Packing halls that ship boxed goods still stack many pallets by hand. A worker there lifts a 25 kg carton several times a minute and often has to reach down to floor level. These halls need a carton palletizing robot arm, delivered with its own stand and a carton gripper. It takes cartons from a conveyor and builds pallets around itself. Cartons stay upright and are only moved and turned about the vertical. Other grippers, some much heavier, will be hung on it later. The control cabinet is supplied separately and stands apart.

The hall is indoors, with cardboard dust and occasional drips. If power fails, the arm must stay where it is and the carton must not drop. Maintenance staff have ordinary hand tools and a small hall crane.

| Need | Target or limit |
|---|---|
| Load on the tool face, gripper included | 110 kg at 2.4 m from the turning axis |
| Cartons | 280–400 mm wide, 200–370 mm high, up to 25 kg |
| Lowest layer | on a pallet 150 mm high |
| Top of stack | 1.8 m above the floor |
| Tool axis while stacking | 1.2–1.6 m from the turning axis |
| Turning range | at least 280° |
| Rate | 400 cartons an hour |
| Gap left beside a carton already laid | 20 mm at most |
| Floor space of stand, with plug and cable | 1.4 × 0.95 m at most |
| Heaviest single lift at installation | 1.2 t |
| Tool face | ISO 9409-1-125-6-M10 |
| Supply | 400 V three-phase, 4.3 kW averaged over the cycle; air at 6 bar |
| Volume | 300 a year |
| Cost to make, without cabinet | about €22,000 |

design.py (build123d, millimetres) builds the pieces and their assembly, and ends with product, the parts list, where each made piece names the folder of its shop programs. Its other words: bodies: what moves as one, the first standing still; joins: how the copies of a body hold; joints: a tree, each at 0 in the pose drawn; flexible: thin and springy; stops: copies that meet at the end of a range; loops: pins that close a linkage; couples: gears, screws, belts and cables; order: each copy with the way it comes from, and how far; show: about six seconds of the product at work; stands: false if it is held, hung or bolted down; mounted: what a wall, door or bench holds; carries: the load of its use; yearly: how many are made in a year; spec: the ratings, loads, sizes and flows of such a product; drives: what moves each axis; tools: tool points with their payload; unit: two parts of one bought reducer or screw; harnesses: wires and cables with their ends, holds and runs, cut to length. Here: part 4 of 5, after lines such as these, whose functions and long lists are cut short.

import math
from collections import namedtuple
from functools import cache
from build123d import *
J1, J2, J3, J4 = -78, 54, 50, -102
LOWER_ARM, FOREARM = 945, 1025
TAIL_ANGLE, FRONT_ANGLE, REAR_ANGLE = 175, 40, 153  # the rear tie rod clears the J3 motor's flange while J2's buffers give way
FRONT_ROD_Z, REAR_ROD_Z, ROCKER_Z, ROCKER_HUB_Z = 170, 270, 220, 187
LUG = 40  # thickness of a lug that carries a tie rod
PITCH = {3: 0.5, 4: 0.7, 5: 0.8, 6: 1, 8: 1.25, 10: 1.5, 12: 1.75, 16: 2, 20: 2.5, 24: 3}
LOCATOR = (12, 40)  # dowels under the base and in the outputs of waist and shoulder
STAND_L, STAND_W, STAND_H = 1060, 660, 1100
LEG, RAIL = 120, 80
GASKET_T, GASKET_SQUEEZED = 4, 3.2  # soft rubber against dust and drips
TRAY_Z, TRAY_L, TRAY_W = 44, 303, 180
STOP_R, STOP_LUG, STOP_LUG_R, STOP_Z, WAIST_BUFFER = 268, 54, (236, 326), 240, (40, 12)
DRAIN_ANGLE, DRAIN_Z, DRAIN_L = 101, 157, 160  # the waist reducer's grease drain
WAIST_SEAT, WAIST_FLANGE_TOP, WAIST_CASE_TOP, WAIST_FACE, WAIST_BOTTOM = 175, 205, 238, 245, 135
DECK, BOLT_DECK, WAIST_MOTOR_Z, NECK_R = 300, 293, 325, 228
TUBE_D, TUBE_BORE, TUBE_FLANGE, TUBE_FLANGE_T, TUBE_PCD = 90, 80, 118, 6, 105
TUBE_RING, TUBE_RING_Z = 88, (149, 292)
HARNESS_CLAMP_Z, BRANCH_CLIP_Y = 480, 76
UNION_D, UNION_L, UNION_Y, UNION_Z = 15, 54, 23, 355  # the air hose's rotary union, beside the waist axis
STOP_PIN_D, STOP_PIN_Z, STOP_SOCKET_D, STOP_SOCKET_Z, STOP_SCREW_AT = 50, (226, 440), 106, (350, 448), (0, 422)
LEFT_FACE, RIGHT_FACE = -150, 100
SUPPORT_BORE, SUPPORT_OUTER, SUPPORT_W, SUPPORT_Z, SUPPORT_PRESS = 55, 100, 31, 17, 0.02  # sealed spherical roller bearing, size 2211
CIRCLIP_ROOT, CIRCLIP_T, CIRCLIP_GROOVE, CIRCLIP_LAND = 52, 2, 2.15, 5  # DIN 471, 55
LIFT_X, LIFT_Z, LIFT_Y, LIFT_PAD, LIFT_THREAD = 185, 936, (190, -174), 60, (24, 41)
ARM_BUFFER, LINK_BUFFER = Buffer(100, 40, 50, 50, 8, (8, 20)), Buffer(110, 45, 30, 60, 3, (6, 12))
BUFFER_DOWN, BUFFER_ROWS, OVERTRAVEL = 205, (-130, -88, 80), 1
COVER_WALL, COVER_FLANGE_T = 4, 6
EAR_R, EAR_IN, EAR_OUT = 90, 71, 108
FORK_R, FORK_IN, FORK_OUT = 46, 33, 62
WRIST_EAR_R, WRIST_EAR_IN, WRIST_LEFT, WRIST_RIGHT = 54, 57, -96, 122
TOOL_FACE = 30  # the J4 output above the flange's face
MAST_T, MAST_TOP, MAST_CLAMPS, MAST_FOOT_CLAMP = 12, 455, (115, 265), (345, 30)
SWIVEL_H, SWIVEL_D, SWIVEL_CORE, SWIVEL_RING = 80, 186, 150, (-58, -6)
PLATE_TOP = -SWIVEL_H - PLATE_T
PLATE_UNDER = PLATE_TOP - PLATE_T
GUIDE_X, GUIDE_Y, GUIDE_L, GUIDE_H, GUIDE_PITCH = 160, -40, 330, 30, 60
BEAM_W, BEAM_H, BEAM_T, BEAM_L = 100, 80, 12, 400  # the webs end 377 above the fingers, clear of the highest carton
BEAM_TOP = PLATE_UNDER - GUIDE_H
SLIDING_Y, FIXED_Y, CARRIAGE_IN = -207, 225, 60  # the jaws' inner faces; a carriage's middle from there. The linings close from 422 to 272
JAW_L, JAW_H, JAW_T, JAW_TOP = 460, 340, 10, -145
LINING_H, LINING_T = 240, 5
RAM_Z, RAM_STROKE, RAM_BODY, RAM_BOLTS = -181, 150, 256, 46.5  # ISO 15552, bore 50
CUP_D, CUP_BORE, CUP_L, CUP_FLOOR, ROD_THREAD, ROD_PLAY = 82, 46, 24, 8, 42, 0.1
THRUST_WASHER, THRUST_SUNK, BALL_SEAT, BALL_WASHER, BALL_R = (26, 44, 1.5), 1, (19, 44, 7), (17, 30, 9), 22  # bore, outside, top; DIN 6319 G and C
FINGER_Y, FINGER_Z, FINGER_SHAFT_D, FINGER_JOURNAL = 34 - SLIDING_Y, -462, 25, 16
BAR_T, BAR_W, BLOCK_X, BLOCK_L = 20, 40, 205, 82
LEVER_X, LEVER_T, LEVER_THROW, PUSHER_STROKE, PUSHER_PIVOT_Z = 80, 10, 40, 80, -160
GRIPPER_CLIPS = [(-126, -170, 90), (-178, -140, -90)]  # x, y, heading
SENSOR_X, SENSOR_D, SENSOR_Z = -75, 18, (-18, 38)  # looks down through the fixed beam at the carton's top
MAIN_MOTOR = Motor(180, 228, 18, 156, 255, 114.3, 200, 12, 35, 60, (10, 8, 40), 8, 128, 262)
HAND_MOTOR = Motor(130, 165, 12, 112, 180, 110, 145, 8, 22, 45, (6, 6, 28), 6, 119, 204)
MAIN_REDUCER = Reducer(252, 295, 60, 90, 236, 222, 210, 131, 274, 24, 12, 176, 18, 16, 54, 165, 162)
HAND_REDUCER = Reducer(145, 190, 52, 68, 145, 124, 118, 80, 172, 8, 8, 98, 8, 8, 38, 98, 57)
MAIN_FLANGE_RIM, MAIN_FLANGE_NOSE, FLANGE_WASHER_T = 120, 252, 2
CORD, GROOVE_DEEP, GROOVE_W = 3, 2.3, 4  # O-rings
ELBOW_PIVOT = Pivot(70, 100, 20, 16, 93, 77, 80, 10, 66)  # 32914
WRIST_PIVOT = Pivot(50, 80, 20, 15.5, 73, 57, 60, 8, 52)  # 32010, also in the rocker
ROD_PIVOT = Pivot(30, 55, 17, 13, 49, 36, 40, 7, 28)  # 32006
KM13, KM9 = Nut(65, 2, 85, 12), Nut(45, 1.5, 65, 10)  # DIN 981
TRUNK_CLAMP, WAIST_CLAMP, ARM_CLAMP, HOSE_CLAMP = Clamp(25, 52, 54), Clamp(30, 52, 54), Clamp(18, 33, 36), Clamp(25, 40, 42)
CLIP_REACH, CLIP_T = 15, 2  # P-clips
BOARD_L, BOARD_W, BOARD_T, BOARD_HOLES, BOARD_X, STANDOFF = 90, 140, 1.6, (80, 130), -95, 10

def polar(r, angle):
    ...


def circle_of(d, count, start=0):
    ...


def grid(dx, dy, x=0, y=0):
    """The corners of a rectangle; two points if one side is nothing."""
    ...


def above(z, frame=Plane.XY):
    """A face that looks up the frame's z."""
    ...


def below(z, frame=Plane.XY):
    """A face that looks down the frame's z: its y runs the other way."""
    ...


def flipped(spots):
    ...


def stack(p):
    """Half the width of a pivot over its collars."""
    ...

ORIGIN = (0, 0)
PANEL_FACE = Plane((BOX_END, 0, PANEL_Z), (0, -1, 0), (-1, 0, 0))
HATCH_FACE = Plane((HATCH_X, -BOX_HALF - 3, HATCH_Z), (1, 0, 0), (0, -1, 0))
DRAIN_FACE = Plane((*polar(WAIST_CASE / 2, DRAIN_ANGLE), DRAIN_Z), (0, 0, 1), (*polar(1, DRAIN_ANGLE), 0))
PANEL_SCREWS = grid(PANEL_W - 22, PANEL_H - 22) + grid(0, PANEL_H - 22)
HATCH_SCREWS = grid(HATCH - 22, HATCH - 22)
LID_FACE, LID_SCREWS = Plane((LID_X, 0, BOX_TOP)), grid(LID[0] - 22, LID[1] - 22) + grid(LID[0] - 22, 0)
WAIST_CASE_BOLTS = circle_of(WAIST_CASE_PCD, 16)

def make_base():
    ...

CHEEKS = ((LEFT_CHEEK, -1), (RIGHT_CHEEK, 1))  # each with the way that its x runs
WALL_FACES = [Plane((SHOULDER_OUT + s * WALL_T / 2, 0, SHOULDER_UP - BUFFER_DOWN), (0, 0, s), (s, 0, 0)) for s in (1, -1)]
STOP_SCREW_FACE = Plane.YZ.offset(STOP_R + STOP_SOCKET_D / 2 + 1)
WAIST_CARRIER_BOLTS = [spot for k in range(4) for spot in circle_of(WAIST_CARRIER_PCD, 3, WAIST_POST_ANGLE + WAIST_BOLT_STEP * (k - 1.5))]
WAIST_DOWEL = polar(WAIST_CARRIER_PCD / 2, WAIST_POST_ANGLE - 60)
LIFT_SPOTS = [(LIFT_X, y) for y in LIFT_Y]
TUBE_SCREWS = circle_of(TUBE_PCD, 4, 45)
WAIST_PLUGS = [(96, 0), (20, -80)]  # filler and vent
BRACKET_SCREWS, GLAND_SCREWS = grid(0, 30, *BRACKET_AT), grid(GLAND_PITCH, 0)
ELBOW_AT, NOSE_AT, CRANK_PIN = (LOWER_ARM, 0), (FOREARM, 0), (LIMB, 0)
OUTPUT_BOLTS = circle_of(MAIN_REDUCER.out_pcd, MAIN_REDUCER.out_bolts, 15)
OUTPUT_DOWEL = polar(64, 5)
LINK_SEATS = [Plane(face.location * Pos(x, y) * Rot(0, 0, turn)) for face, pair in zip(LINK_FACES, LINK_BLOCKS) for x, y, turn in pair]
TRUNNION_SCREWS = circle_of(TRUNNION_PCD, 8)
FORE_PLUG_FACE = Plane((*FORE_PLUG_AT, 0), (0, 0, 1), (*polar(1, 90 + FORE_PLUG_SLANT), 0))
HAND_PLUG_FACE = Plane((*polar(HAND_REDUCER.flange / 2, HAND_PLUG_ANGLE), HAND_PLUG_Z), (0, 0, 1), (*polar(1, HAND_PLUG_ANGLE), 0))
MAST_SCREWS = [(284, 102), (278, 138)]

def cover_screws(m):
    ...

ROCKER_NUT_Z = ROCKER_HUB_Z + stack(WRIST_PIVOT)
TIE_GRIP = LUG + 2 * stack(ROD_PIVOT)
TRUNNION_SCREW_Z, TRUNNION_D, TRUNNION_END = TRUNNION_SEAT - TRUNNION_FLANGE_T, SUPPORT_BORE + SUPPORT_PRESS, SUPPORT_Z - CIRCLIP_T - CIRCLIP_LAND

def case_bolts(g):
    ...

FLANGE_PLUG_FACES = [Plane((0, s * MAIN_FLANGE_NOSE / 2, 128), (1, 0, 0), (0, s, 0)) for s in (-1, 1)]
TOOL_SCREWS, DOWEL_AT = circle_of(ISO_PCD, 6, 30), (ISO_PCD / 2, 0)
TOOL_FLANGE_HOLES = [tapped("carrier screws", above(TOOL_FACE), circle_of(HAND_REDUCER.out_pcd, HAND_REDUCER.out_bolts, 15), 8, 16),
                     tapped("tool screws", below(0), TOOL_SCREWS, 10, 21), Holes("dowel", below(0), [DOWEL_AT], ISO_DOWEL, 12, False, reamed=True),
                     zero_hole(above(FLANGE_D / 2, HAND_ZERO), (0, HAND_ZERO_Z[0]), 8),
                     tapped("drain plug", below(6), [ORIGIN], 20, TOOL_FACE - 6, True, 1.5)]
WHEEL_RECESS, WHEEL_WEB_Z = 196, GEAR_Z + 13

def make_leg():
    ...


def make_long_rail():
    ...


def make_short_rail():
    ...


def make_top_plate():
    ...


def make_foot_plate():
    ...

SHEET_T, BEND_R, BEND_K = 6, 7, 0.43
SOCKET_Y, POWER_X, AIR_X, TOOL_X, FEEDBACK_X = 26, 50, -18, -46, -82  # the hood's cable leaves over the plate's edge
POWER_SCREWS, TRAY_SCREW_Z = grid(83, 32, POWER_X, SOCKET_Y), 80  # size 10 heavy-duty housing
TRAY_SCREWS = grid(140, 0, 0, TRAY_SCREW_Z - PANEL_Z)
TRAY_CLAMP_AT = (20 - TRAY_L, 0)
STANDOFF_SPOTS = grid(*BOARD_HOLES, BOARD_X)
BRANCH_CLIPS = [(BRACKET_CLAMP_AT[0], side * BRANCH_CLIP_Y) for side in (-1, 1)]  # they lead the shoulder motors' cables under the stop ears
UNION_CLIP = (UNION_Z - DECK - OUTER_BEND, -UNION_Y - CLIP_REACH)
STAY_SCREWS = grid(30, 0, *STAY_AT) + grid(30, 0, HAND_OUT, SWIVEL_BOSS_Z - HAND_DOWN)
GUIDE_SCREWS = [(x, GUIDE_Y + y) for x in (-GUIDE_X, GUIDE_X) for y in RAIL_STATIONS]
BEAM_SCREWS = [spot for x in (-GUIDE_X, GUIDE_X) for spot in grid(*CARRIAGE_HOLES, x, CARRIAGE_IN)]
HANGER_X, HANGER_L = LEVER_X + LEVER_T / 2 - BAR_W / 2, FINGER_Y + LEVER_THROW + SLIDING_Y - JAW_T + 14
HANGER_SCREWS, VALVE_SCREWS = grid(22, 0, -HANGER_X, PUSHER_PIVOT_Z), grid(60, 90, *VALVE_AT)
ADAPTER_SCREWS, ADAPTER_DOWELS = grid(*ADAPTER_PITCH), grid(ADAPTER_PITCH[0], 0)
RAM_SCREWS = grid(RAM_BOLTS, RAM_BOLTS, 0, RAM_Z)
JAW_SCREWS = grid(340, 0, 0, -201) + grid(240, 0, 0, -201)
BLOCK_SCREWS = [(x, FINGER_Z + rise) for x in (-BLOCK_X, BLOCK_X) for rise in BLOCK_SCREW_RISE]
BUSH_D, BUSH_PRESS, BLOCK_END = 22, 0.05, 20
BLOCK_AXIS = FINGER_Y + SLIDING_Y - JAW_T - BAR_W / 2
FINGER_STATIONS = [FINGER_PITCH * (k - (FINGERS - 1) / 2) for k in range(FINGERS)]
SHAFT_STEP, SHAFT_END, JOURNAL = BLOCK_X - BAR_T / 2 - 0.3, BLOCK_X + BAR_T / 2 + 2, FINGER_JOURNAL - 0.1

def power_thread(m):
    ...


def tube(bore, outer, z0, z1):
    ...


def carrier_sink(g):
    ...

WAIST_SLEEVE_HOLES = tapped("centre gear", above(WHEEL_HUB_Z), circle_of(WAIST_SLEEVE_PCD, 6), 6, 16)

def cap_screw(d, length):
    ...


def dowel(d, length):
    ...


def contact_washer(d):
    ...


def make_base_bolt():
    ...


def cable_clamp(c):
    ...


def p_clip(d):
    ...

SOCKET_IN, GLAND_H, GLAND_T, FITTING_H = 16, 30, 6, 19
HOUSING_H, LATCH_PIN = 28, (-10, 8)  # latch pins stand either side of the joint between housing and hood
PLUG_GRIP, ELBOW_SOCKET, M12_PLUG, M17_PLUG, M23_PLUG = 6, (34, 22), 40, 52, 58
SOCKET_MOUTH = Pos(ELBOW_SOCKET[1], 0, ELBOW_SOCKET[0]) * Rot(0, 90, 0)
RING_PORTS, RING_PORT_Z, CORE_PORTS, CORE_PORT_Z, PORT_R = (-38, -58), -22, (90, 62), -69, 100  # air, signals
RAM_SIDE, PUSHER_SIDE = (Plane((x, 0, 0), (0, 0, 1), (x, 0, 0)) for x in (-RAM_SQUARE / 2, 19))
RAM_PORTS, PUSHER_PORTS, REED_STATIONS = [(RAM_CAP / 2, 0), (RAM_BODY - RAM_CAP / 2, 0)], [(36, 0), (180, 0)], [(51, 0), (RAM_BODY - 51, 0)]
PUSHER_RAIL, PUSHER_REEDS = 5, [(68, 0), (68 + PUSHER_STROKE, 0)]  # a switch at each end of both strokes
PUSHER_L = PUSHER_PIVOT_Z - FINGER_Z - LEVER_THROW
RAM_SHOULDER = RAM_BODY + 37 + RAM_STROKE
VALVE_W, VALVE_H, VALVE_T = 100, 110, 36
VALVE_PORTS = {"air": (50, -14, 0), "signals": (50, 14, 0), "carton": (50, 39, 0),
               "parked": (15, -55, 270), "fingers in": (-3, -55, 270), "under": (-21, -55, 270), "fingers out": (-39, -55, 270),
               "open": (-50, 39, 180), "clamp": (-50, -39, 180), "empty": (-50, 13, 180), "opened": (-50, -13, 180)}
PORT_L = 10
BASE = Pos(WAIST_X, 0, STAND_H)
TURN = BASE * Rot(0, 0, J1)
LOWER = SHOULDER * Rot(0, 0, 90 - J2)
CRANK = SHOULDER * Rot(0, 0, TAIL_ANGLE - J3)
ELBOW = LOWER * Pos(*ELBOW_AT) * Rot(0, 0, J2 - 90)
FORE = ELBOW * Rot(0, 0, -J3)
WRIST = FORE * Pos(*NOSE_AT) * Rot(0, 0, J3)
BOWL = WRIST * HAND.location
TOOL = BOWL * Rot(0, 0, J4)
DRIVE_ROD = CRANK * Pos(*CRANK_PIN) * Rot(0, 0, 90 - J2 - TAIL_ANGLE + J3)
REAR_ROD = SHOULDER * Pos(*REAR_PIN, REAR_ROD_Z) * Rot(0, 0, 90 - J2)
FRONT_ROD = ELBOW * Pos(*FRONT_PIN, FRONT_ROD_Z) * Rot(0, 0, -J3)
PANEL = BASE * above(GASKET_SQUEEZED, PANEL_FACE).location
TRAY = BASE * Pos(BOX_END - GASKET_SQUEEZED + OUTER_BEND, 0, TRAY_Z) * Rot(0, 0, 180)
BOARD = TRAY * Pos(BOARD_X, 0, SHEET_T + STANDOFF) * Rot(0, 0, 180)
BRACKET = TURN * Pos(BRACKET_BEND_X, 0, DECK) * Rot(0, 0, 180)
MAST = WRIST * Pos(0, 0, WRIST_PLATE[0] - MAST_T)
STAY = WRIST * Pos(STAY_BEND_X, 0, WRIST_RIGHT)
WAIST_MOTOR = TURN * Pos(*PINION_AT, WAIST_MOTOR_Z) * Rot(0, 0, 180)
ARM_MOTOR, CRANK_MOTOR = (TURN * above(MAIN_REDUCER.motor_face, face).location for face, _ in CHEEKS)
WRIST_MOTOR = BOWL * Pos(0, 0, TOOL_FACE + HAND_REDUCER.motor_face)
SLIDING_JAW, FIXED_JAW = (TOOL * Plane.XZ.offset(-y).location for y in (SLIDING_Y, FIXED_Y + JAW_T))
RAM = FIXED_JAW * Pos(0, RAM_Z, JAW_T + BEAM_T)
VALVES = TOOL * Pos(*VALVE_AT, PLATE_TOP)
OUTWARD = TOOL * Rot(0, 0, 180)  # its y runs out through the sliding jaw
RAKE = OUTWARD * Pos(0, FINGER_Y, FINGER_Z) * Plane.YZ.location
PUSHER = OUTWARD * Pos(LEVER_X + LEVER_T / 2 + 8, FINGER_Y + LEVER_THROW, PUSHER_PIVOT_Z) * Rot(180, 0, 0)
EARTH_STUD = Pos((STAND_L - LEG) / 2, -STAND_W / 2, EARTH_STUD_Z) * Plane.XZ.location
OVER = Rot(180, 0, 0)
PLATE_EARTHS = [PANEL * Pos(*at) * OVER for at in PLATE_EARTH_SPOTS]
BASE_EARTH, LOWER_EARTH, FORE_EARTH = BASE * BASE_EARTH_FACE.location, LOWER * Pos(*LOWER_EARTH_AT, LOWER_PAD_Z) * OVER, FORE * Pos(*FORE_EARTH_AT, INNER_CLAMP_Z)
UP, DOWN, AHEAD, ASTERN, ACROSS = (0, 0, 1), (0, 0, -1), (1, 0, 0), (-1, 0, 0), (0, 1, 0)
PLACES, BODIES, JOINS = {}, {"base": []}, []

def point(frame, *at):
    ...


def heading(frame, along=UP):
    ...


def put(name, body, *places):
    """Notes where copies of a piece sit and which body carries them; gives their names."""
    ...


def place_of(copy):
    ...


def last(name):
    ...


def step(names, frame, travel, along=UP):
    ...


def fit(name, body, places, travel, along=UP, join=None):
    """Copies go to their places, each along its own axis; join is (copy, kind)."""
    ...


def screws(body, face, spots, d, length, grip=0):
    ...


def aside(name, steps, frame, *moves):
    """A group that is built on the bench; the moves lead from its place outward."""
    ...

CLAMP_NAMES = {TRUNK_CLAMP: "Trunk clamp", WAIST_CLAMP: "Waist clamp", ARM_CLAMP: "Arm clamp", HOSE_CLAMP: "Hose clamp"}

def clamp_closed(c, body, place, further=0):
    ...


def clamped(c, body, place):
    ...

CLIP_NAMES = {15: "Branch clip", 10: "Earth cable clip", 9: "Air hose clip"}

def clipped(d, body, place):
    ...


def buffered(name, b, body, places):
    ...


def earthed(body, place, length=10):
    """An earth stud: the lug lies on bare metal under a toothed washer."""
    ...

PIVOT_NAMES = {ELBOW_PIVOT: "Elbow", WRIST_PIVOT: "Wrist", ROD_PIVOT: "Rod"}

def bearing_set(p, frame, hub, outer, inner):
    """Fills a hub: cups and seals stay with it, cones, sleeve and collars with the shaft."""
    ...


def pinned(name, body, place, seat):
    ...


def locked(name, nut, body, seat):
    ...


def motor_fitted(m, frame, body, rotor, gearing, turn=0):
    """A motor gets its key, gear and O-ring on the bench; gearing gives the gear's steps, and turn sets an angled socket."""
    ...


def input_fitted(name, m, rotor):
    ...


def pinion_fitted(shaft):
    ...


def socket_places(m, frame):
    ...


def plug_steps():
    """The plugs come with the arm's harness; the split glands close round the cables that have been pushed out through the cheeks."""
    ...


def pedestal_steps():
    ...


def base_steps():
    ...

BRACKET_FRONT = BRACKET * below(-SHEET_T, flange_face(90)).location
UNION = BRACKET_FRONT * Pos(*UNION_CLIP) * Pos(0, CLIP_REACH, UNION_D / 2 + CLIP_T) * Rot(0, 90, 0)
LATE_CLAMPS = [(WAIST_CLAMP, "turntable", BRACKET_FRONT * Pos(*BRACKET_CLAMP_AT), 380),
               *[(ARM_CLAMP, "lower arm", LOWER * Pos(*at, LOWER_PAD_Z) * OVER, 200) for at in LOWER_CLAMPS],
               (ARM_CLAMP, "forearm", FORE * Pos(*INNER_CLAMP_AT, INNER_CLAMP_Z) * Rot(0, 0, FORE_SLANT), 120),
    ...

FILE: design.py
def connector_steps():
    front = PANEL * Pos(0, 0, SHEET_T)
    tray = fit("Tray", "base", TRAY, 30) + fit("Standoff", "base", [TRAY * Pos(*at, SHEET_T) for at in STANDOFF_SPOTS], 15)
    tray += fit("Encoder board", "base", BOARD, 40) + screws("base", BOARD, grid(*BOARD_HOLES), 3, 6, BOARD_T)
    tray += clamped(TRUNK_CLAMP, "base", TRAY * Pos(*TRAY_CLAMP_AT, SHEET_T))
    tray += fit("Connector plate", "base", PANEL, 20) + screws("base", front, TRAY_SCREWS, 6, 12)
    tray += fit("Power socket", "base", front * Pos(POWER_X, SOCKET_Y), 30) + screws("base", front, POWER_SCREWS, 4, 10, 4)
    tray += [s for stud in PLATE_EARTHS for s in earthed("base", stud, 8)]
    for name, x in (("Air inlet", AIR_X), ("Tool socket", TOOL_X), ("Feedback socket", FEEDBACK_X)):
        tray += fit(name, "base", front * Pos(x, SOCKET_Y), 30)
    steps = [s for c, body, place, travel in LATE_CLAMPS for s in fit(CLAMP_NAMES[c], body, place, travel)]
    steps += fit("Plate gasket", "base", BASE * PANEL_FACE.location, 20) + aside("connector plate", tray, PANEL, (0, 0, TRAY_L + 40))
    steps += screws("base", front, PANEL_SCREWS, 6, 16)
    steps += [s for clamp in LATE_CLAMPS for s in clamp_closed(*clamp)]
    for at, turn in zip(BRANCH_CLIPS, (180, 0)):
        clip, way = BRACKET_FRONT * Pos(*at) * Rot(0, 0, turn), [heading(TURN, move) for move in ((20, 0, 0), (0, 0, 150), (-400, 0, 0))]
        steps += [{"put": put(name, "turntable", place), "path": way} for name, place in (("Branch clip", clip), ("Screw M6x12", clip * Pos(0, 0, CLIP_T)))]
    steps += earthed("base", BASE_EARTH) + earthed("lower arm", LOWER_EARTH) + earthed("forearm", FORE_EARTH)
    hood = front * Pos(POWER_X, SOCKET_Y, HOUSING_H)
    # The clip is the socket's own lever, which swings over the hood's pins
    steps += fit("Floor cable plug", "base", hood, 30) + [{"put": put("Locking clip", "base", hood), "path": [heading(hood, (-15, 0, 0)), heading(hood, (0, 0, 90))]}]
    JOINS.extend(["Locking clip-1", other, "clamp"] for other in ("Power socket-1", "Floor cable plug-1"))
    for name, face, spots in (("Hatch", HATCH_FACE, HATCH_SCREWS), ("Lid", LID_FACE, LID_SCREWS)):
        seat = BASE * face.location
        steps += fit(f"{name} gasket", "base", seat, 20) + fit(name, "base", seat * Pos(0, 0, GASKET_SQUEEZED), 20)
        steps += screws("base", seat, spots, 6, 16, GASKET_SQUEEZED + SHEET_T)
    return steps


def waist_steps():
    body, deck = "turntable", TURN * Pos(0, 0, DECK)
    steps = step(put("Waist reducer case", "base", BASE) + put("Waist reducer carrier", body, TURN) + put("Waist reducer input", "centre gear", TURN), BASE, 140)
    steps += screws("base", BASE, WAIST_CASE_BOLTS, 12, 50, WAIST_FLANGE_TOP)
    steps += fit("Drain pipe", "base", BASE * DRAIN_FACE.location, DRAIN_L) + fit("Grease plug", "base", BASE * above(DRAIN_L, DRAIN_FACE).location, 20)
    steps += fit("Centre gear", "centre gear", TURN, 30) + screws("centre gear", TURN, WAIST_SLEEVE_HOLES.spots, 6, 35, WHEEL_WEB_Z)
    steps += fit("Waist output O-ring", body, TURN * Pos(0, 0, WAIST_FACE - GROOVE_DEEP / 2), 60)
    steps += fit("Locating dowel", body, TURN * Pos(*WAIST_DOWEL, WAIST_FACE - LOCATOR[1] / 2), 30, join=("Waist reducer carrier-1", "press"))
    table = fit("Turntable", body, TURN, 50)
    table += buffered("Arm buffer", ARM_BUFFER, body, [TURN * face.location * Pos(0, z) for face in WALL_FACES for z in BUFFER_ROWS])
    table += fit("Stop pin", body, TURN * Pos(STOP_R, 0), 100, DOWN) + screws(body, TURN * STOP_SCREW_FACE.location, [STOP_SCREW_AT], 8, 45)
    table += fit("Thread plug", body, [TURN * Pos(*at, LIFT_Z) for at in LIFT_SPOTS], 20)
    steps += aside("turntable", table, TURN, (0, 0, 100)) + screws(body, TURN, WAIST_CARRIER_BOLTS, 16, 70, BOLT_DECK)
    sealed = fit("Cable tube", body, TURN, 20)
    for z in reversed(TUBE_RING_Z):
        sealed += fit("Tube O-ring", body, TURN * Pos(0, 0, z), z - WAIST_BOTTOM + 5, DOWN)
    sealed += fit("Tube liner", body, TURN, 190, join=("Cable tube-1", "press"))
    steps += aside("cable tube", sealed, TURN, (0, 0, 190)) + screws(body, deck, TUBE_SCREWS, 6, 12, TUBE_FLANGE_T)
    steps += fit("Grease plug", body, [deck * Pos(*at) for at in WAIST_PLUGS], 20)
    steps += fit("Harness bracket", body, BRACKET, 120)
    steps += screws(body, deck, BRACKET_SCREWS, 6, 12, SHEET_T)
    clip = BRACKET_FRONT * Pos(*UNION_CLIP)
    steps += fit(CLIP_NAMES[UNION_D], body, clip, 30) + fit("Rotary union", body, UNION, UNION_L, join=(last(CLIP_NAMES[UNION_D]), "clamp"))
    steps += screws(body, clip, [ORIGIN], 6, 12, CLIP_T)
    return steps + motor_fitted(MAIN_MOTOR, WAIST_MOTOR, body, "waist rotor", pinion_fitted, 90)


def shoulder_steps():
    g, body = MAIN_REDUCER, "turntable"
    cheeks = [TURN * face.location for face, _ in CHEEKS]
    outputs = [("lower arm", LOWER * below(LEFT_FACE).location), ("crank", CRANK * above(RIGHT_FACE).location)]
    crank = fit("Crank", "crank", CRANK, 50) + fit("Trunnion", "crank", CRANK, 30, DOWN)
    crank += screws("crank", CRANK * below(TRUNNION_SCREW_Z).location, TRUNNION_SCREWS, 8, 25)
    rings = put("Support bearing inner ring", "crank", CRANK * Pos(0, 0, SUPPORT_Z)) + put("Support bearing outer ring", "lower arm", LOWER * Pos(0, 0, SUPPORT_Z))
    crank += step(rings, CRANK, 60, DOWN) + fit("Circlip", "crank", CRANK * Pos(0, 0, SUPPORT_Z - CIRCLIP_T), 20, DOWN, ("Trunnion-1", "snap"))
    JOINS.append([rings[0], "Trunnion-1", "press"])
    arm = fit("Lower arm", "lower arm", LOWER, 50) + buffered("Link buffer", LINK_BUFFER, "lower arm", [LOWER * face.location for face in LINK_SEATS])
    steps = aside("lower arm", arm + aside("crank", crank, CRANK, (0, 0, 180)), LOWER, (500, 0, 0))
    # Arm and crank hang between the cheeks while the reducers go in. The right one is tightened last, and takes its line from the support bearing.
    for cheek, (link_body, output) in zip(cheeks, outputs):
        unit = step(put("Shoulder reducer case", body, cheek) + put("Shoulder reducer carrier", link_body, output), cheek, 130)
        unit += fit("Shoulder output O-ring", link_body, output * Pos(0, 0, GROOVE_DEEP / 2), 20, DOWN)
        steps += aside(f"{link_body} reducer", unit, cheek, (0, 0, 130))
    for cheek, (link_body, output), motor, rotor, turn in zip(cheeks, outputs, (ARM_MOTOR, CRANK_MOTOR), ("arm rotor", "crank rotor"), (0, 180)):
        steps += fit("Locating dowel", link_body, output * Pos(*OUTPUT_DOWEL, -LOCATOR[1] / 2), 160, join=(f"{link_body.capitalize()}-1", "press"))
        steps += screws(link_body, output, OUTPUT_BOLTS, g.out_bolt, 140, g.length - carrier_sink(g))
        steps += fit("Shoulder reducer O-ring", body, cheek * Pos(0, 0, g.back - GROOVE_DEEP / 2), 60)
        steps += fit("Shoulder motor flange", body, cheek, 60) + fit("Flange washer", body, [cheek * Pos(*at, MAIN_FLANGE_RIM) for at in case_bolts(g)], 50)
        steps += screws(body, cheek, case_bolts(g), g.bolt, 80, MAIN_FLANGE_RIM + FLANGE_WASHER_T)
        steps += fit("Grease plug", body, [cheek * face.location for face in FLANGE_PLUG_FACES], 30)
        steps += motor_fitted(MAIN_MOTOR, motor, body, rotor, input_fitted("Shoulder", MAIN_MOTOR, rotor), turn)
        steps += fit("Shoulder motor cover", body, motor, 280) + screws(body, motor, cover_screws(MAIN_MOTOR), 6, 16, COVER_FLANGE_T)
    return steps


def elbow_steps():
    shaft = LOWER * Pos(*ELBOW_AT)
    arm = fit("Forearm", "forearm", FORE, 50) + bearing_set(ELBOW_PIVOT, FORE, "Forearm-1", "forearm", "lower arm")
    arm += bearing_set(WRIST_PIVOT, WRIST, "Forearm-1", "forearm", "wrist")
    arm += fit("Forearm plug", "forearm", FORE * FORE_PLUG_FACE.location, 20, join=("Forearm-1", "press"))
    steps = aside("forearm", arm, LOWER, (250, 0, 0)) + fit("Elbow shaft", "lower arm", shaft, 250)
    steps += locked("Elbow", KM13, "lower arm", shaft * below(-EAR_OUT).location)
    rocker = fit("Rocker", "rocker", ELBOW, 50) + bearing_set(WRIST_PIVOT, ELBOW * Pos(0, 0, ROCKER_HUB_Z), "Rocker-1", "rocker", "lower arm")
    return steps + aside("rocker", rocker, ELBOW, (0, 0, 140)) + locked("Pivot", KM9, "lower arm", shaft * Pos(0, 0, ROCKER_NUT_Z))


def wrist_steps():
    g, body, seat, output = HAND_REDUCER, "wrist", BOWL * Pos(0, 0, TOOL_FACE), TOOL * Pos(0, 0, TOOL_FACE)
    unit = fit("Wrist housing", body, WRIST, 50) + step(put("Wrist reducer case", body, seat) + put("Wrist reducer carrier", "tool", output), seat, 200)
    unit += fit("Wrist output O-ring", "tool", output * Pos(0, 0, GROOVE_DEEP / 2), 20, DOWN)
    unit += fit("Tool flange", "tool", TOOL, 50, DOWN) + screws("tool", output, TOOL_FLANGE_HOLES[0].spots, g.out_bolt, 80, g.length - carrier_sink(g))
    unit += fit("Drain plug", "tool", TOOL * below(6).location, 20)
    unit += fit("Dowel", "tool", TOOL * Pos(*DOWEL_AT, -10), 20, DOWN, ("Tool flange-1", "press"))  # m6 in H7 and shut in by the tool
    unit += fit("Wrist reducer O-ring", body, seat * Pos(0, 0, g.back - GROOVE_DEEP / 2), 130)
    unit += fit("Wrist motor flange", body, seat, 130) + screws(body, seat, case_bolts(g), g.bolt, 55, g.motor_face - 9)
    unit += fit("Grease plug", body, seat * HAND_PLUG_FACE.location, 30)
    unit += motor_fitted(HAND_MOTOR, WRIST_MOTOR, body, "wrist rotor", input_fitted("Wrist", HAND_MOTOR, "wrist rotor"))
    unit += fit("Wrist motor cover", body, WRIST_MOTOR, 210) + screws(body, WRIST_MOTOR, cover_screws(HAND_MOTOR), 6, 16, COVER_FLANGE_T)
    steps = aside("wrist", unit, FORE, (200, 0, 0)) + fit("Wrist shaft", body, WRIST, 250)
    return steps + locked("Pivot", KM9, body, WRIST * below(WRIST_LEFT).location)


def rod_steps():
    steps = []
    for name, frame, length, ends, move in (("Drive rod", DRIVE_ROD, LOWER_ARM, ("crank", "forearm"), polar(150, TAIL_ANGLE - J3 - 90 + J2)),
                                            ("Rear tie rod", REAR_ROD, LOWER_ARM, ("turntable", "rocker"), (0, 0, 50)),
                                            ("Front tie rod", FRONT_ROD, FOREARM, ("rocker", "wrist"), (0, 150))):
        built = fit(name, name.lower(), frame, 50)
        for x, end in zip((0, length), ends):
            built += bearing_set(ROD_PIVOT, frame * Pos(x, 0), f"{name}-1", name.lower(), end)
        steps += aside(name.lower(), built, frame, move)
        for x, end, over in zip((0, length), ends, (0, LUG)):
            eye = frame * Pos(x, 0)
            if frame is DRIVE_ROD:
                steps += pinned("Fork pin", end, eye, -FORK_OUT)
            else:
                head = above(stack(ROD_PIVOT)) if frame is REAR_ROD else below(-stack(ROD_PIVOT) - over)
                steps += pinned("Tie rod pin", end, eye * head.location, -TIE_GRIP)
    return steps


def dress_steps():
    steps = [{"put": put("Hose mast", "wrist", MAST), "path": [heading(MAST, (0, 0, -4)), heading(MAST, (200, 0, 0))]}]
    steps += screws("wrist", MAST * OVER, flipped(MAST_SCREWS), 8, 25)
    return steps + fit("Hose stay", "wrist", STAY, 30) + screws("wrist", WRIST, STAY_SCREWS, 8, 16, WRIST_RIGHT + SHEET_T)


def adapter_steps():
    body = "tool"
    steps = step(put("Feed-through core", body, TOOL) + put("Feed-through ring", "wrist", BOWL), TOOL, 30, DOWN)
    adapter = fit("Tool adapter", body, TOOL * Pos(0, 0, PLATE_TOP), 20)
    adapter += fit("Dowel", body, TOOL * Pos(*DOWEL_AT, -SWIVEL_H - 11), 20, UP, ("Tool adapter-1", "press"))
    adapter += fit("Dowel", body, [TOOL * Pos(*at, PLATE_TOP - 9) for at in ADAPTER_DOWELS], 20, DOWN, ("Tool adapter-1", "press"))
    steps += aside("tool adapter", adapter, TOOL, (0, 0, -30)) + screws(body, TOOL * below(PLATE_TOP).location, TOOL_SCREWS, 10, 110)
    return steps + aside("gripper", gripper_steps(), TOOL, (0, 0, -80)) + screws(body, TOOL * below(PLATE_UNDER).location, ADAPTER_SCREWS, 10, 25)


def gripper_steps():
    body, under = "tool", TOOL * below(PLATE_UNDER).location
    steps = fit("Gripper plate", body, TOOL * Pos(0, 0, PLATE_UNDER), 20, DOWN)
    steps += fit("Valve terminal", body, VALVES, 20) + screws(body, TOOL, VALVE_SCREWS, 5, 45, PLATE_TOP + VALVE_T)
    for x, y, turn in GRIPPER_CLIPS:
        steps += clipped(9, body, TOOL * Pos(x, y, PLATE_TOP) * Rot(0, 0, turn))
    steps += fit("Guide rail", body, [under * Pos(x, -GUIDE_Y) for x in (-GUIDE_X, GUIDE_X)], 30) + screws(body, under, flipped(GUIDE_SCREWS), 5, 20, 9)
    steps += fit("Carriage", "clamp", [under * Pos(x, -SLIDING_Y - CARRIAGE_IN) for x in (-GUIDE_X, GUIDE_X)], 140, ACROSS)
    fixed, sliding = TOOL * Pos(0, FIXED_Y, BEAM_TOP) * Rot(0, 0, 180), TOOL * Pos(0, SLIDING_Y, BEAM_TOP)
    steps += fit("Beam spacer", body, [fixed * Pos(x, CARRIAGE_IN) for x in (-GUIDE_X, GUIDE_X)], 40, DOWN)
    steps += fit("Fixed beam", body, fixed, 30, DOWN) + screws(body, fixed * OVER, flipped(BEAM_SCREWS), 5, 50, BEAM_T)
    steps += fit("Carton sensor", body, fixed * Pos(SENSOR_X, CARRIAGE_IN), 70)
    ram = step(put("Clamp cylinder", body, RAM) + put("Clamp piston", "clamp", RAM), RAM, 20)
    ram += fit("Clamp fitting", body, [RAM * RAM_SIDE.location * Pos(*at) for at in RAM_PORTS], 20)
    # Each switch is wedged in the slot by a grub screw of its own
    ram += fit("Reed switch", body, [RAM * RAM_SIDE.location * Pos(*at) for at in REED_STATIONS], 20, join=("Clamp cylinder-1", "clamp"))
    steps += aside("clamp cylinder", ram, RAM, (0, 0, 10), (0, -120, 0))
    jaw = fit("Fixed jaw", body, FIXED_JAW, 20) + fit("Jaw lining", body, FIXED_JAW * Pos(0, 0, JAW_T), 20, join=("Fixed jaw-1", "glue"))
    steps += aside("fixed jaw", jaw, FIXED_JAW, (0, 0, -60))
    steps += screws(body, FIXED_JAW * OVER, flipped(JAW_SCREWS), 8, 20) + screws(body, FIXED_JAW * OVER, flipped(RAM_SCREWS), 8, 35)
    steps += fit("Sliding beam", "clamp", sliding, 140, (0, -1, 0)) + screws("clamp", sliding * OVER, flipped(BEAM_SCREWS), 5, 18, BEAM_T)
    jaw = fit("Sliding jaw", "clamp", SLIDING_JAW, 20) + fit("Jaw lining", "clamp", SLIDING_JAW * Pos(0, 0, -LINING_T), 20, DOWN, ("Sliding jaw-1", "glue"))
    steps += aside("sliding jaw", jaw, SLIDING_JAW, (0, 0, 90)) + screws("clamp", SLIDING_JAW, JAW_SCREWS, 8, 20, JAW_T)
    cup = SLIDING_JAW * Pos(0, RAM_Z, JAW_T)
    steps += fit("Piston rod washer", "clamp", RAM * Pos(0, 0, RAM_SHOULDER), 60) + fit("Coupling cup", "clamp", cup, 70)
    steps += screws("clamp", SLIDING_JAW, RAM_SCREWS, 8, 45, JAW_T + CUP_L)
    seat = cup * Pos(0, 0, CUP_L - THRUST_SUNK)
    for name, rise in (("Thrust washer", THRUST_WASHER[2]), ("Ball seat", 0), ("Ball washer", BALL_WASHER[2] + ROD_PLAY), ("Piston rod nut", 8), ("Piston rod nut", 8)):
        steps += fit(name, "clamp", seat, 45)
        seat *= Pos(0, 0, rise)
    rake = fit("Finger shaft", "fingers", RAKE, 20)
    rake += fit("Finger lever", "fingers", RAKE * Pos(0, 0, LEVER_X - LEVER_T / 2), SHAFT_END, join=("Finger shaft-1", "weld"))
    rake += fit("Finger", "fingers", [RAKE * Pos(0, 0, z) for z in FINGER_STATIONS], 30, AHEAD, ("Finger shaft-1", "weld"))
    for side in (-1, 1):
        bush = RAKE * Pos(0, 0, side * BLOCK_X - BAR_T / 2)
        bearing = fit("Bearing block", "clamp", OUTWARD * Pos(side * BLOCK_X, FINGER_Y - BLOCK_AXIS, FINGER_Z - BLOCK_END), 20)
        bearing += fit("Finger bush", "clamp", bush, 30, join=(last("Bearing block"), "press"))
        rake += aside(last("Bearing block").lower(), bearing, RAKE, (0, 0, side * 40))
    steps += aside("fingers", rake, OUTWARD, (0, 60, 0)) + screws("clamp", SLIDING_JAW, BLOCK_SCREWS, 6, 50, JAW_T + BAR_W)
    steps += fit("Cylinder hanger", "clamp", SLIDING_JAW * Pos(-HANGER_X, PUSHER_PIVOT_Z, JAW_T + HANGER_L) * Rot(0, 180, 0), 30, DOWN)
    steps += screws("clamp", SLIDING_JAW * OVER, flipped(HANGER_SCREWS), 6, 35, BEAM_T)
    pusher = step(put("Finger cylinder", "finger cylinder", PUSHER) + put("Finger piston", "finger piston", PUSHER), PUSHER, 20)
    pusher += fit("Finger fitting", "finger cylinder", [PUSHER * PUSHER_SIDE.location * Pos(*at) for at in PUSHER_PORTS], 20)
    pusher += fit("Reed switch", "finger cylinder", [PUSHER * PUSHER_SIDE.location * Pos(*at, PUSHER_RAIL) for at in PUSHER_REEDS], 20, join=("Finger cylinder-1", "clamp"))
    steps += aside("finger cylinder", pusher, OUTWARD, (0, 80, 0))
    for end, z in (("clamp", 0), ("fingers", PUSHER_L)):
        steps += fit("Pivot screw", end, PUSHER * Pos(-8, 0, z) * Plane.YZ.location, 30)
    return steps


ORDER = [*pedestal_steps(), *base_steps(), *waist_steps(), *shoulder_steps(), *elbow_steps(), *wrist_steps(),
         *rod_steps(), *adapter_steps(), *dress_steps(), *connector_steps(), *plug_steps()]


# ---------------------------------------------------------------- wiring
# The cabinet stands apart. It holds the main switch and fuses, four servo drives, the 24 V supply, the brake relays
# with their release buttons, and the two-channel stop circuit, which takes the torque off the drives and lets the
# brakes fall in when a stop button is hit or the gate of the robot's fence is opened.
#   400 V, 3 x 12 A and 4 A (peaks 34 and 13)  drives > floor cable > power socket > a servo cable to each motor's power plug
#   24 V, 3 x 0.8 A and 0.5 A   brake relays, which open both poles of each brake's own pair > feedback socket > a header of their own on the
#                               board, with a 36 V suppressor across each pair, so that the brake closes in its rated time > servo cables
#   24 V, 0.2 A                 supply > feedback socket > fuse and converter on the board; it touches no brake line
#   5 V, 4 x 0.1 A              converter > feedback cables > encoders; each answers its drive on an RS-485 pair, ended in these two only
#   3.4 V, 0.1 mA               3.6 V cell on the board > resistor and diode > feedback cables > the encoders' turn counters
#   24 V, 2 x 0.1 A, IO-Link    cabinet's port > tool socket > tool cable > six of the eight slip rings > valve terminal, with its four coils and
#                               six inputs; the valves are bistable, so that nothing moves when the supply fails
#   air, 6 bar                  inlet > hose > rotary union > hose > feed-through > valve terminal > both cylinders
#   earth                       power socket > connector plate > studs in base, lower arm and forearm; turntable and wrist
#                               housing by their motors' earth cores and bare seats; the pedestal by a bond of its own
#   screens                     each encoder plug's shell > braid > pin 6 of its header > the board's screen plane, which the four pillars earth
#                               on the tray > braid of the data cable > feedback socket; the tool cable's runs from shell to shell
# A carton is held when the clamp's line has its pressure, the sensor sees the carton, and the piston is at neither "opened" nor "empty",
# whatever the carton's width. The arm swings only with the fingers "under", and sets down only with them "parked".
# J1 twists the greased lines over the 0.37 m that stand along its axis, by 446 degrees a metre each way. So no cable there is over 4.3 across
# (466 degrees a metre), and under the waist clamp the servo cables are stripped to their cores (900), in one closed sleeve.
# The air hose runs beside the sleeve, and is not twisted: it ends in the rotary union.
# The arm's harness is finished and tested on the bench. It goes in and out as one piece, plugs first, through split clamps and glands.
# Of the lines from the cabinet, those for feedback, tool signals and air end at their sockets

MOTOR_AMPS = {1: 12, 2: 12, 3: 12, 4: 4}
BRAKE_NETS = [f"BRAKE{axis}{pole}" for axis in MOTOR_AMPS for pole in "AB"]
DATA_NETS = ["+24V", "GND", *[f"SD{axis}{pole}" for axis in MOTOR_AMPS for pole in "PN"], "SHIELD"]
TOOL_NETS = ["IO24V", "VALVE24V", "IO0V", "IO_LINK", "VALVE0V", "SHIELD"]  # IO-Link port class B
CORE_COLOURS = ["white", "brown", "green", "yellow", "grey", "pink", "blue", "red", "black", "violet"]  # DIN 47100


def motor_nets(axis):
    return ["+5V", "GND", f"SD{axis}P", f"SD{axis}N", "VBAT", "SHIELD"]


def phases(axis):
    """Net, pin of the power socket, pin of the motor's plug, colour and current; the plug's third contact is its leading earth."""
    live = [[f"{phase}{axis}", str(4 * axis - 3 + k), pin, colour, MOTOR_AMPS[axis]] for k, (phase, pin, colour) in enumerate(zip("UVW", "126", ("brown", "black", "grey")))]
    return live + [[f"PE{axis}", str(4 * axis), "3", "green-yellow", 0]]


def servo_cores(axis):
    """Net, where it starts, pin of the motor's plug, colour, section and current."""
    power = [(net, f"power.{a}", b, colour, 2.5 if axis < 4 else 0.75, amps) for net, a, b, colour, amps in phases(axis)]
    return power + [(BRAKE_NETS[2 * axis - 2 + k], f"brakes.{2 * axis - 1 + k}", str(4 + k), colour, 0.5, 0.8) for k, colour in enumerate(("red", "white"))]


def stripped(axis):
    return [[net, start, f"jackets.{net}", f"{mm2} mm2 {colour} flex 600 V", amps] for net, start, _, colour, mm2, amps in servo_cores(axis)]


def servo_cable(axis):
    kind, d = ("6x2.5 grey robot cable 600 V", 11) if axis < 4 else ("6x0.75 grey screened robot cable 600 V", 8)
    return {"kind": kind, "d": d, "from": "jackets", "to": f"motor{axis}",
            "cores": [[net, net, pin, f"{colour} {mm2} mm2", amps] for net, _, pin, colour, mm2, amps in servo_cores(axis)]}


def cores(nets):
    return [[net, str(k + 1), str(k + 1), *(("screen", 0) if net == "SHIELD" else (CORE_COLOURS[k], 0.1))] for k, net in enumerate(nets)]


def lug(on, stud, way, **more):
    return {"on": on, "by": "ring M6", "at": point(stud), "out": heading(stud, way), "row": heading(stud), **more}


def bond(a, b):
    return ["PE", f"{a}.1", f"{b}.1", "2.5 mm2 green-yellow flex"]


def end(on, by, frame, **more):
    return {"on": on, "by": by, "at": point(frame), "out": heading(frame), **more}


def plug_end(on, plug):
    by, length = {"Main": ("M23 6", M23_PLUG), "Wrist": ("M17 6", M17_PLUG), "Feedback": ("M12 8", M12_PLUG)}[plug.split()[0]]
    return end(on, by, place_of(plug) * Pos(0, 0, length), drawn=plug, after=plug)


def held(copy):
    place, name = place_of(copy), copy.rsplit("-", 1)[0]
    if name == "Cable gland":
        return {"by": copy, "at": point(place, 0, 0, GLAND_H / 3), "along": heading(place), "after": copy}
    at = {**{known: (0, CLIP_REACH, d / 2 + CLIP_T) for d, known in CLIP_NAMES.items()}, **{known: (0, 0, c.high / 2) for c, known in CLAMP_NAMES.items()}}[name]
    return {"by": copy, "at": point(place, *at), "along": heading(place, AHEAD)}


def port(frame, angle, z):
    return frame * Rot(0, 0, angle) * Pos(PORT_R, 0, z) * Rot(0, 90, 0)


def valve_end(name, by):
    x, y, angle = VALVE_PORTS[name]
    return end("Valve terminal-1", by, VALVES * Pos(x, y, VALVE_T / 2) * Rot(0, 0, angle) * Pos(PORT_L, 0) * Rot(0, 90, 0), pitch=1.5)


def hose(d, a, b):
    return {"kind": {8: "black PU hose 8x5", 6: "black PU hose 6x4"}[d], "d": d, "from": a, "to": b}


def tool_cable(a, b):
    return {"kind": "5x0.08 screened robot cable", "from": a, "to": b, "cores": cores(TOOL_NETS)}


def sensor_lead(to, *nets):
    return {"kind": f"{len(nets)}x0.14 robot cable", "from": "input", "to": to, "cores": cores(nets)}


def switch_end(switch):
    return end(switch, "lead", place_of(switch) * Pos(0, 0, 1), pitch=2)


def fitting_end(fitting):
    return end(fitting, "fitting", place_of(fitting) * Pos(0, 0, FITTING_H))


def on_tool(*points):
    return [point(TOOL, *at) for at in points]


def behind_panel(x):
    return PANEL * Pos(x, SOCKET_Y, SHEET_T - SOCKET_IN) * OVER


BENCH = "Feedback socket-1"  # the connector plate is wired before it goes into the base
MOTORS = {1: "Main motor housing-1", 2: "Main motor housing-2", 3: "Crank motor housing-1", 4: "Wrist motor housing-1"}
ARM_HARNESS = {
    "name": "Arm", "after": "@connector plate",

    "ends": {"power": end("Power socket-1", "spring", behind_panel(POWER_X), row=heading(PANEL, AHEAD), pitch=4, after=BENCH),
             "tool": end("Tool socket-1", "solder", behind_panel(TOOL_X), pitch=2, after=BENCH),
             "air": end("Air inlet-1", "fitting", behind_panel(AIR_X), after=BENCH),
             **{f"board{axis}": {"board": "Encoder board-1", "ref": f"J{axis + 1}", "keyed": "by length and label", "after": BENCH} for axis in MOTORS},
             "brakes": {"board": "Encoder board-1", "ref": "J6", "after": BENCH},
             **{f"earth{k}": lug("Connector plate-1", PLATE_EARTHS[k], AHEAD, after=BENCH) for k in (1, 2)},
             "lower_earth": lug("Lower arm-1", LOWER_EARTH, ASTERN), "fore_earth": lug("Forearm-1", FORE_EARTH, ASTERN),
             **{f"motor{axis}": plug_end(on, f"Main power plug-{axis}" if axis < 4 else "Wrist power plug-1") for axis, on in MOTORS.items()},
             **{f"encoder{axis}": plug_end(on, f"Feedback plug-{axis}") for axis, on in MOTORS.items()},
             "jackets": {"by": "strip", "body": "turntable", "at": point(TURN, 0, 0, HARNESS_CLAMP_Z - 20), "along": UP},
             "union_in": end("Rotary union-1", "fitting", UNION * below(-UNION_L / 2).location, after="Rotary union-1"),
             "union_out": end("Rotary union-1", "fitting", UNION * above(UNION_L / 2).location),
             "ring_air": end("Feed-through ring-1", "fitting", port(BOWL, RING_PORTS[0], RING_PORT_Z)),
             "ring": end("Feed-through ring-1", "M12 8", port(BOWL, RING_PORTS[1], RING_PORT_Z))},
    "holds": {name: held(copy) for name, copy in {
        "tray": "Trunk clamp-1", "waist": "Waist clamp-1", "left_clip": "Branch clip-2", "right_clip": "Branch clip-3",
        "left": "Cable gland-1", "right": "Cable gland-2", "low": "Arm clamp-1", "high": "Arm clamp-2", "inner": "Arm clamp-3",
        "outer": "Arm clamp-4", "wrist": "Arm clamp-5", "foot": "Hose clamp-3", "rear": "Hose clamp-4", "front": "Hose clamp-5", "stay": "Hose clamp-6"}.items()},
    "runs": [{"via": ["power", 305, "tray"], "cover": "sleeve"}, ["tool", 305, "tray"], ["air", 305, "tray"], ["earth1", 360, "tray"], ["earth2", 355, "tray"],
             ["board1", 150, "tray"], ["board2", 160, "tray"], ["board3", 150, "tray"], ["board4", 150, "tray"], ["brakes", 150, "tray"],
             {"via": ["tray", 751, point(BASE, -110, 0, 50), point(BASE, 0, 0, 150), point(BASE, 0, 0, 280), "jackets"], "cover": "sleeve"},
             {"via": ["jackets", 20, "waist"], "cover": "shrink"},
             ["tray", 650, point(BASE, -130, 30, 50), point(BASE, 0, 24, 160), "union_in"], ["union_out", 104, "waist"],
             ["waist", 315, point(TURN, -25, 45, 545), point(TURN, -110, 125, 530), "motor1"],
             ["waist", 365, point(TURN, -20, 70, 545), point(TURN, -100, 200, 564), "encoder1"],
             ["waist", 175, point(TURN, -10, 45, 542), "left_clip", 318, point(TURN, 30, 105, 420), point(TURN, 120, 145, 445), "left"],
             ["waist", 175, point(TURN, -10, -45, 542), "right_clip", 308, point(TURN, 30, -85, 420), point(TURN, 120, -100, 445), "right"],
             ["left", 236, point(ARM_MOTOR, 135, -195, 45), "motor2"], ["left", 396, point(ARM_MOTOR, 60, -245, 150), "encoder2"],
             ["right", 236, point(CRANK_MOTOR, -135, -195, 45), "motor3"], ["right", 396, point(CRANK_MOTOR, -60, -245, 150), "encoder3"],
             {"via": ["waist", 900, point(TURN, 70, 20, 545), point(TURN, 170, 35, 615), point(LOWER, 30, 0, -28), point(LOWER, 300, 0, 20), "low"], "cover": "sleeve"},
             ["low", 75, "lower_earth"], ["low", 122, "high"],
             {"via": ["high", 890, point(LOWER, 830, -45, 0), point(FORE, 170, 40, 0), point(FORE, 300, 100, -10), "inner"], "cover": "sleeve"},
             ["inner", 80, "fore_earth"], {"via": ["inner", 338, point(FORE, 570, 92, 42), "outer", 410, point(WRIST, 0, 0, 150), "wrist"], "cover": "sleeve"},
             ["wrist", 240, point(WRIST, 205, -75, 190), "motor4"], ["wrist", 285, point(WRIST, 240, -40, 180), "encoder4"],
             ["wrist", 365, point(WRIST, 250, -100, 150), point(WRIST, 340, -60, 110), "foot"],
             {"via": ["foot", 500, point(WRIST, 215, 235, 72), "rear", 260, point(WRIST, 190, MAST_TOP + 95, 119), "front", 690, point(WRIST, 350, 120, 175), "stay"], "cover": "conduit 18"},
             ["stay", 205, "ring_air"], ["stay", 160, "ring"]],
    "wires": [*[wire for axis in MOTORS for wire in stripped(axis)], bond("earth1", "lower_earth"), bond("earth2", "fore_earth")],
    "cables": [*map(servo_cable, MOTORS),
               *[{"kind": "5x0.08 grey screened robot cable, twisted pairs", "from": f"board{axis}", "to": f"encoder{axis}", "cores": cores(motor_nets(axis))} for axis in MOTORS],
               tool_cable("tool", "ring"), hose(8, "air", "union_in"), hose(8, "union_out", "ring_air")]}
FEEDBACK_PINS = {str(k + 1): point(behind_panel(FEEDBACK_X), *at) for k, at in enumerate(circle_of(14, 12) + circle_of(7, 6) + [ORIGIN])}
FEEDBACK_HARNESS = {
    "name": "Feedback socket", "after": BENCH,
    "ends": {"socket": end("Feedback socket-1", "solder", behind_panel(FEEDBACK_X), pins=FEEDBACK_PINS),
             "data": {"board": "Encoder board-1", "ref": "J1"}, "brakes": {"board": "Encoder board-1", "ref": "J7"}},
    "runs": [["socket", 185, "data"], {"via": ["socket", 210, "brakes"], "cover": "twisted"}],
    "cables": [{"kind": "10x0.14 screened cable, twisted pairs", "from": "socket", "to": "data", "cores": cores(DATA_NETS)}],
    "wires": [[net, f"socket.{len(DATA_NETS) + k + 1}", f"brakes.{k + 1}", f"AWG22 {CORE_COLOURS[k]}", 0.8] for k, net in enumerate(BRAKE_NETS)]}
EARTH_HARNESSES = [
    {"name": "Plate earth", "after": BENCH,
     "ends": {"socket": end("Power socket-1", "ferrule", behind_panel(POWER_X) * Pos(26, -13)), "stud": lug("Connector plate-1", PLATE_EARTHS[3], ASTERN)},
     "runs": [["socket", 105, point(PANEL, 30, 50, -30), "stud"]], "wires": [bond("socket", "stud")]},
    {"name": "Base earth", "after": "@connector plate",
     "ends": {"plate": lug("Connector plate-1", PLATE_EARTHS[0], AHEAD, after=BENCH), "base": lug("Base-1", BASE_EARTH, ASTERN)},
     "runs": [["plate", 180, "base"]], "wires": [bond("plate", "base")]}]
GRIPPER_HARNESSES = [
    {"name": "Gripper air", "ends": {"core": end("Feed-through core-1", "fitting", port(TOOL, CORE_PORTS[0], CORE_PORT_Z)), "valve": valve_end("air", "fitting")},
     "runs": [["core", 96, "valve"]], "cables": [hose(8, "core", "valve")]},
    {"name": "Gripper signals", "ends": {"core": end("Feed-through core-1", "lead", port(TOOL, CORE_PORTS[1], CORE_PORT_Z), pitch=1.5), "valve": valve_end("signals", "spring")},
     "runs": [["core", 175, "valve"]], "cables": [tool_cable("core", "valve")]},
    *[{"name": f"Hose, {name}", "ends": {"valve": valve_end(name, "fitting"), "port": fitting_end(fitting)},
       "runs": [["valve", length, *on_tool(*way), "port"]], "cables": [hose(6, "valve", "port")]}
      for name, fitting, length, way in (("open", "Clamp fitting-1", 295, [(-225, 215, -125), (-170, 200, -180)]),
                                         ("clamp", "Clamp fitting-2", 350, [(-222, 105, -125), (-150, 0, -178)]))],
    *[{"name": f"Switch, {name}", "ends": {"input": valve_end(name, "spring"), "switch": switch_end(switch)},
       "runs": [["input", length, *on_tool(*way), "switch"]], "cables": [sensor_lead("switch", "IO24V", name.upper())]}
      for name, switch, length, way in (("empty", "Reed switch-1", 315, [(-228, 188, -125), (-160, 165, -178)]),
                                        ("opened", "Reed switch-2", 370, [(-228, 145, -125), (-150, 40, -178)]))],
    # Each hose of the finger cylinder shares its clip and its loop with the lead of the switch beside its port.
    *[{"name": f"Hose, {name}",
       "ends": {"valve": valve_end(name, "fitting"), "port": fitting_end(f"Finger fitting-{k}"), "input": valve_end(sensed, "spring"), "switch": switch_end(f"Reed switch-{k + 2}")},
       "holds": {"pair": {"at": point(TOOL, pair_x, 20, PLATE_TOP + 14), "along": heading(OUTWARD, ACROSS), "body": "tool"}, "clip": held(f"Air hose clip-{k}")},
       "runs": [["valve", 98, "pair"], ["input", 98, "pair"], {"via": ["pair", pair_l, "clip"], "cover": "ties"},
                ["clip", hose_l, *on_tool(*loop_points, (-190, -281, hose_z)), "port"], ["clip", lead_l, *on_tool(*loop_points, (-180, -281, lead_z)), "switch"]],
       "cables": [hose(6, "valve", "port"), sensor_lead("switch", "IO24V", sensed.upper())]}
      for k, name, sensed, (pair_l, pair_x), loop_points, (hose_l, hose_z), (lead_l, lead_z) in (
          (1, "fingers in", "parked", (196, -120), [(-150, -245, -80), (-195, -290, -120)], (340, -185), (330, -210)),
          (2, "fingers out", "under", (166, -150), [(-170, -240, -85), (-220, -289, -140)], (445, -305), (420, -280)))],
    {"name": "Carton sensor",
     "ends": {"input": valve_end("carton", "spring"), "sensor": end("Carton sensor-1", "lead", place_of("Carton sensor-1") * Pos(0, 0, SENSOR_Z[1]), pitch=2)},
     "runs": [["input", 165, "sensor"]], "cables": [sensor_lead("sensor", "IO24V", "IO0V", "CARTON")]}]
FLOOR_HARNESSES = [
    {"name": "Floor cable",
     "ends": {"robot": end("Power socket-1", "heavy-duty 18", place_of("Floor cable plug-1") * Pos(66, 0, 34) * Rot(0, 90, 0), drawn="Floor cable plug-1", amps=16),
              "cabinet": {"by": "open", "at": [-800, (LEG - STAND_W) / 2, 12], "out": AHEAD}},
     "holds": {"upper": held("Hose clamp-2"), "lower": held("Hose clamp-1")},
     "runs": [["robot", 590, [-625, -255, 1090], "upper", 462, "lower", 430, "cabinet"]],
     "cables": [{"kind": "17x2.5 screened cable", "d": 22, "from": "robot", "to": "cabinet",
                 "cores": [[net, pin, pin, *rest] for axis in MOTORS for net, pin, _, *rest in phases(axis)] + [["PE", "17", "17", "green-yellow", 0]]}]},
    {"name": "Earth bond",
     "ends": {"stud": {"on": "Leg-3", "after": "Top plate-1", "by": "ring M8", "at": point(EARTH_STUD), "out": heading(EARTH_STUD, polar(1, 205)), "row": heading(EARTH_STUD)},
              "cabinet": {"by": "open", "at": [-800, -STAND_W / 2 - 80, 6], "out": AHEAD}},
     "holds": {"clip": held("Earth cable clip-1")},
     "runs": [["stud", 895, "clip", 750, [-400, -350, 425], [-560, -380, 150], "cabinet"]],
     "wires": [["PE", "stud.1", "cabinet.1", "35 mm2 black"]]}]  # with green-yellow sleeves at both ends
HARNESSES = [FEEDBACK_HARNESS, *EARTH_HARNESSES, ARM_HARNESS, *GRIPPER_HARNESSES, *FLOOR_HARNESSES]


# ---------------------------------------------------------------- the product

WHITE, BLACK_STEEL, ALUMINIUM = "#ecebe4 paint", "blackened steel", "grey anodised aluminium"
S235, C45, CRMO, IRON, DUCTILE = "mild steel S235", "steel C45", "alloy steel 42CrMo4", "cast iron", "ductile iron"
GEAR_STEEL, A356, AL6061, STAINLESS, NBR = "case-hardening steel 16MnCr5", "aluminium A356", "aluminium 6061-T6", "stainless steel 304", "rubber NBR"
MADE = [(S235, WHITE, "Foot plate", "Leg", "Short rail", "Long rail", "Top plate", "Connector plate", "Lid", "Hose stay"),
        (S235, "#39445a paint", "Hatch"),
        (S235, "zinc steel", "Tray", "Harness bracket"),
        (IRON, WHITE, "Base"),
        (DUCTILE, WHITE, "Turntable", "Lower arm", "Crank", "Forearm", "Rocker", "Drive rod", "Rear tie rod", "Front tie rod"),
        (A356, WHITE, "Wrist housing", "Shoulder motor cover", "Wrist motor cover"),  # the foundry treats the housing to T6
        (C45, WHITE, "Shoulder motor flange"),
        (AL6061, WHITE, "Wrist motor flange", "Elbow cap", "Pivot cap", "Hose mast"),
        (AL6061, ALUMINIUM, "Cable tube", "Tool adapter", "Gripper plate", "Sliding beam", "Fixed beam", "Sliding jaw", "Fixed jaw", "Beam spacer", "Bearing block", "Cylinder hanger"),
        (CRMO, "steel", "Elbow shaft", "Wrist shaft", "Fork pin", "Tie rod pin", "Elbow collar", "Wrist collar", "Rod collar"),
        (C45, "steel", "Elbow sleeve", "Wrist sleeve", "Rod sleeve", "Pinion washer"),
        (C45, BLACK_STEEL, "Tool flange"),
        ("structural steel S355", WHITE, "Stop pin"),
        (GEAR_STEEL, "steel", "Centre gear", "Pinion"),
        (STAINLESS, "stainless steel", "Finger shaft", "Finger lever", "Finger"),  # shaft and fingers of cold-drawn bar
        (NBR, "black rubber", "Plate gasket", "Hatch gasket", "Lid gasket"),
        (NBR, "dark grey rubber", "Jaw lining"),
        ("FR4", "green plastic", "Encoder board"),
        (C45, "steel", "Trunnion"),
        ("acetal (POM)", "white plastic", "Tube liner"),
        (AL6061, ALUMINIUM, "Coupling cup")]


def bought(name, finish, grams, *threads, material="steel"):
    return {"bought": name, "material": material, "finish": finish, "grams": grams, **({"threads": list(threads)} if threads else {})}


def thread(male, d, pitch, z0, z1, frame=Pos()):
    return {"male": male, "d": d, "pitch": pitch, "from": point(frame, 0, 0, z0), "to": point(frame, 0, 0, z1)}


def threads_of(*tables):
    return [thread(False, h.d, h.pitch, 0, -h.depth, h.face.location * Pos(*spot)) for h in tables for spot in h.spots]


def motor_pieces(name, m, sold_as, kg):
    sockets = [thread(True, d, 1, 0, -PLUG_GRIP - 1, place) for d, place in zip((power_thread(m), 12), socket_places(m, Pos()))]
    outside = [("housing", WHITE, 200, sockets)]
    if m is MAIN_MOTOR:
        outside = [("housing", WHITE, 196, sockets[1:]), ("socket", "black paint", 4, [thread(True, 23, 1, 0, -PLUG_GRIP - 1, SOCKET_MOUTH)])]
    parts = (*outside, ("stator", "copper", 420, []), ("brake", "steel", 110, []), ("encoder", "black plastic", 10, []),
             ("bearing", "steel", 10, []), ("rotor", "steel", 240, [thread(False, m.draw, PITCH[m.draw], -m.stub, 22 - m.stub)]))
    return {**{f"{name} motor {part}": bought(sold_as, finish, kg * share, *cut) for part, finish, share, cut in parts},
            f"{name} motor key": bought("parallel key DIN6885 A {} x {} x {}, steel C45".format(*m.key), "steel", round(math.prod(m.key) * 0.0075)),
            f"{name} motor O-ring": {"bought": f"ORING {m.ring - CORD}x{CORD}"}}


def pivot_pieces(p, number, grams):
    name, sold_as = PIVOT_NAMES[p], f"taper roller bearing {number}, {p.bore} x {p.outer} x {p.wide}"
    return {f"{name} bearing cup": bought(sold_as, "ground steel", grams // 3, material="bearing steel 100Cr6"),
            f"{name} bearing cone": bought(sold_as, "ground steel", grams - grams // 3, material="bearing steel 100Cr6"),
            f"{name} seal": bought(f"rotary shaft seal {p.collar} x {p.outer} x {p.seal}, type A, nbr", "black rubber", p.outer // 2, material="rubber")}


def hinge(name, on, moves, frame, along=UP, travel=None, pose=0, **more):
    limits = {"range": [end - pose for end in travel]} if travel else {}
    return {"name": name, "type": "hinge", "on": on, "moves": moves, "at": point(frame), "axis": heading(frame, along), **limits, **more}


def loop(bodies, frame):
    return {"between": bodies, "at": point(frame), "axis": heading(frame)}


def pose(j1, j2, j3, j4, seconds):
    return {"move": {"J1": j1 - J1, "J2": j2 - J2, "J3": j3 - J3, "J4": j4 - J4}, "seconds": seconds}


def copies(name, piece):
    return [place * piece for place in PLACES[name]]


WAIST_UNIT = "hollow cycloidal reducer, size 320C, 35.6 to 1, 3136 N m, with main bearings and grease port"
SHOULDER_UNIT = "cycloidal reducer, size 380N, 162 to 1, 3724 N m, with main bearings and input gear"
SUPPORT_UNIT = f"sealed spherical roller bearing 2211, {SUPPORT_BORE} x {SUPPORT_OUTER} x {SUPPORT_W}, 127 kN static"
WRIST_UNIT = "cycloidal reducer, size 40E, 57 to 1, 412 N m, with main bearings and input gear"
SWIVEL_UNIT = "rotary feed-through with slip ring for ISO 9409-1-125, 1 air way 10 bar, 8 rings 60 V 2 A"
GUIDE_UNIT = f"profile rail and carriage 20, long, {GUIDE_L} long, 21.2 kN"
RAM_UNIT = f"pneumatic profile cylinder ISO 15552, bore 50, stroke {RAM_STROKE}, rod thread {ROD_THREAD} long, one sensor slot, 990 N pull at 6 bar"
PUSHER_UNIT = "round air cylinder 32 x 80 with rear eye, rod eye and sensor rail, 483 N at 6 bar"

if __name__ == "__main__":
    assembly = Compound(children=[
        *copies("Foot plate", make_foot_plate()),  # Foot plate
        *copies("Leg", make_leg()),  # Leg
        *copies("Short rail", make_short_rail()),  # Short rail
        *copies("Long rail", make_long_rail()),  # Long rail
        *copies("Top plate", make_top_plate()),  # Top plate
        *copies("Hose clamp", cable_clamp(HOSE_CLAMP)),  # Hose clamp
        *copies("Screw M6x50", cap_screw(6, 50)),  # Screw M6x50
        *copies("Earth washer", contact_washer(8)),  # Earth washer
        *copies("Screw M8x16", cap_screw(8, 16)),  # Screw M8x16
        *copies("Earth cable clip", p_clip(10)),  # Earth cable clip
        *copies("Branch clip", p_clip(15)),  # Branch clip
        *copies("Screw M6x12", cap_screw(6, 12)),  # Screw M6x12
        *copies("Locating dowel", dowel(*LOCATOR)),  # Locating dowel
        *copies("Base", make_base()),  # Base
        *copies("Base washer", tube(25, 44, 0, 4)),  # Base washer
        *copies("Base bolt", make_base_bolt()),  # Base bolt
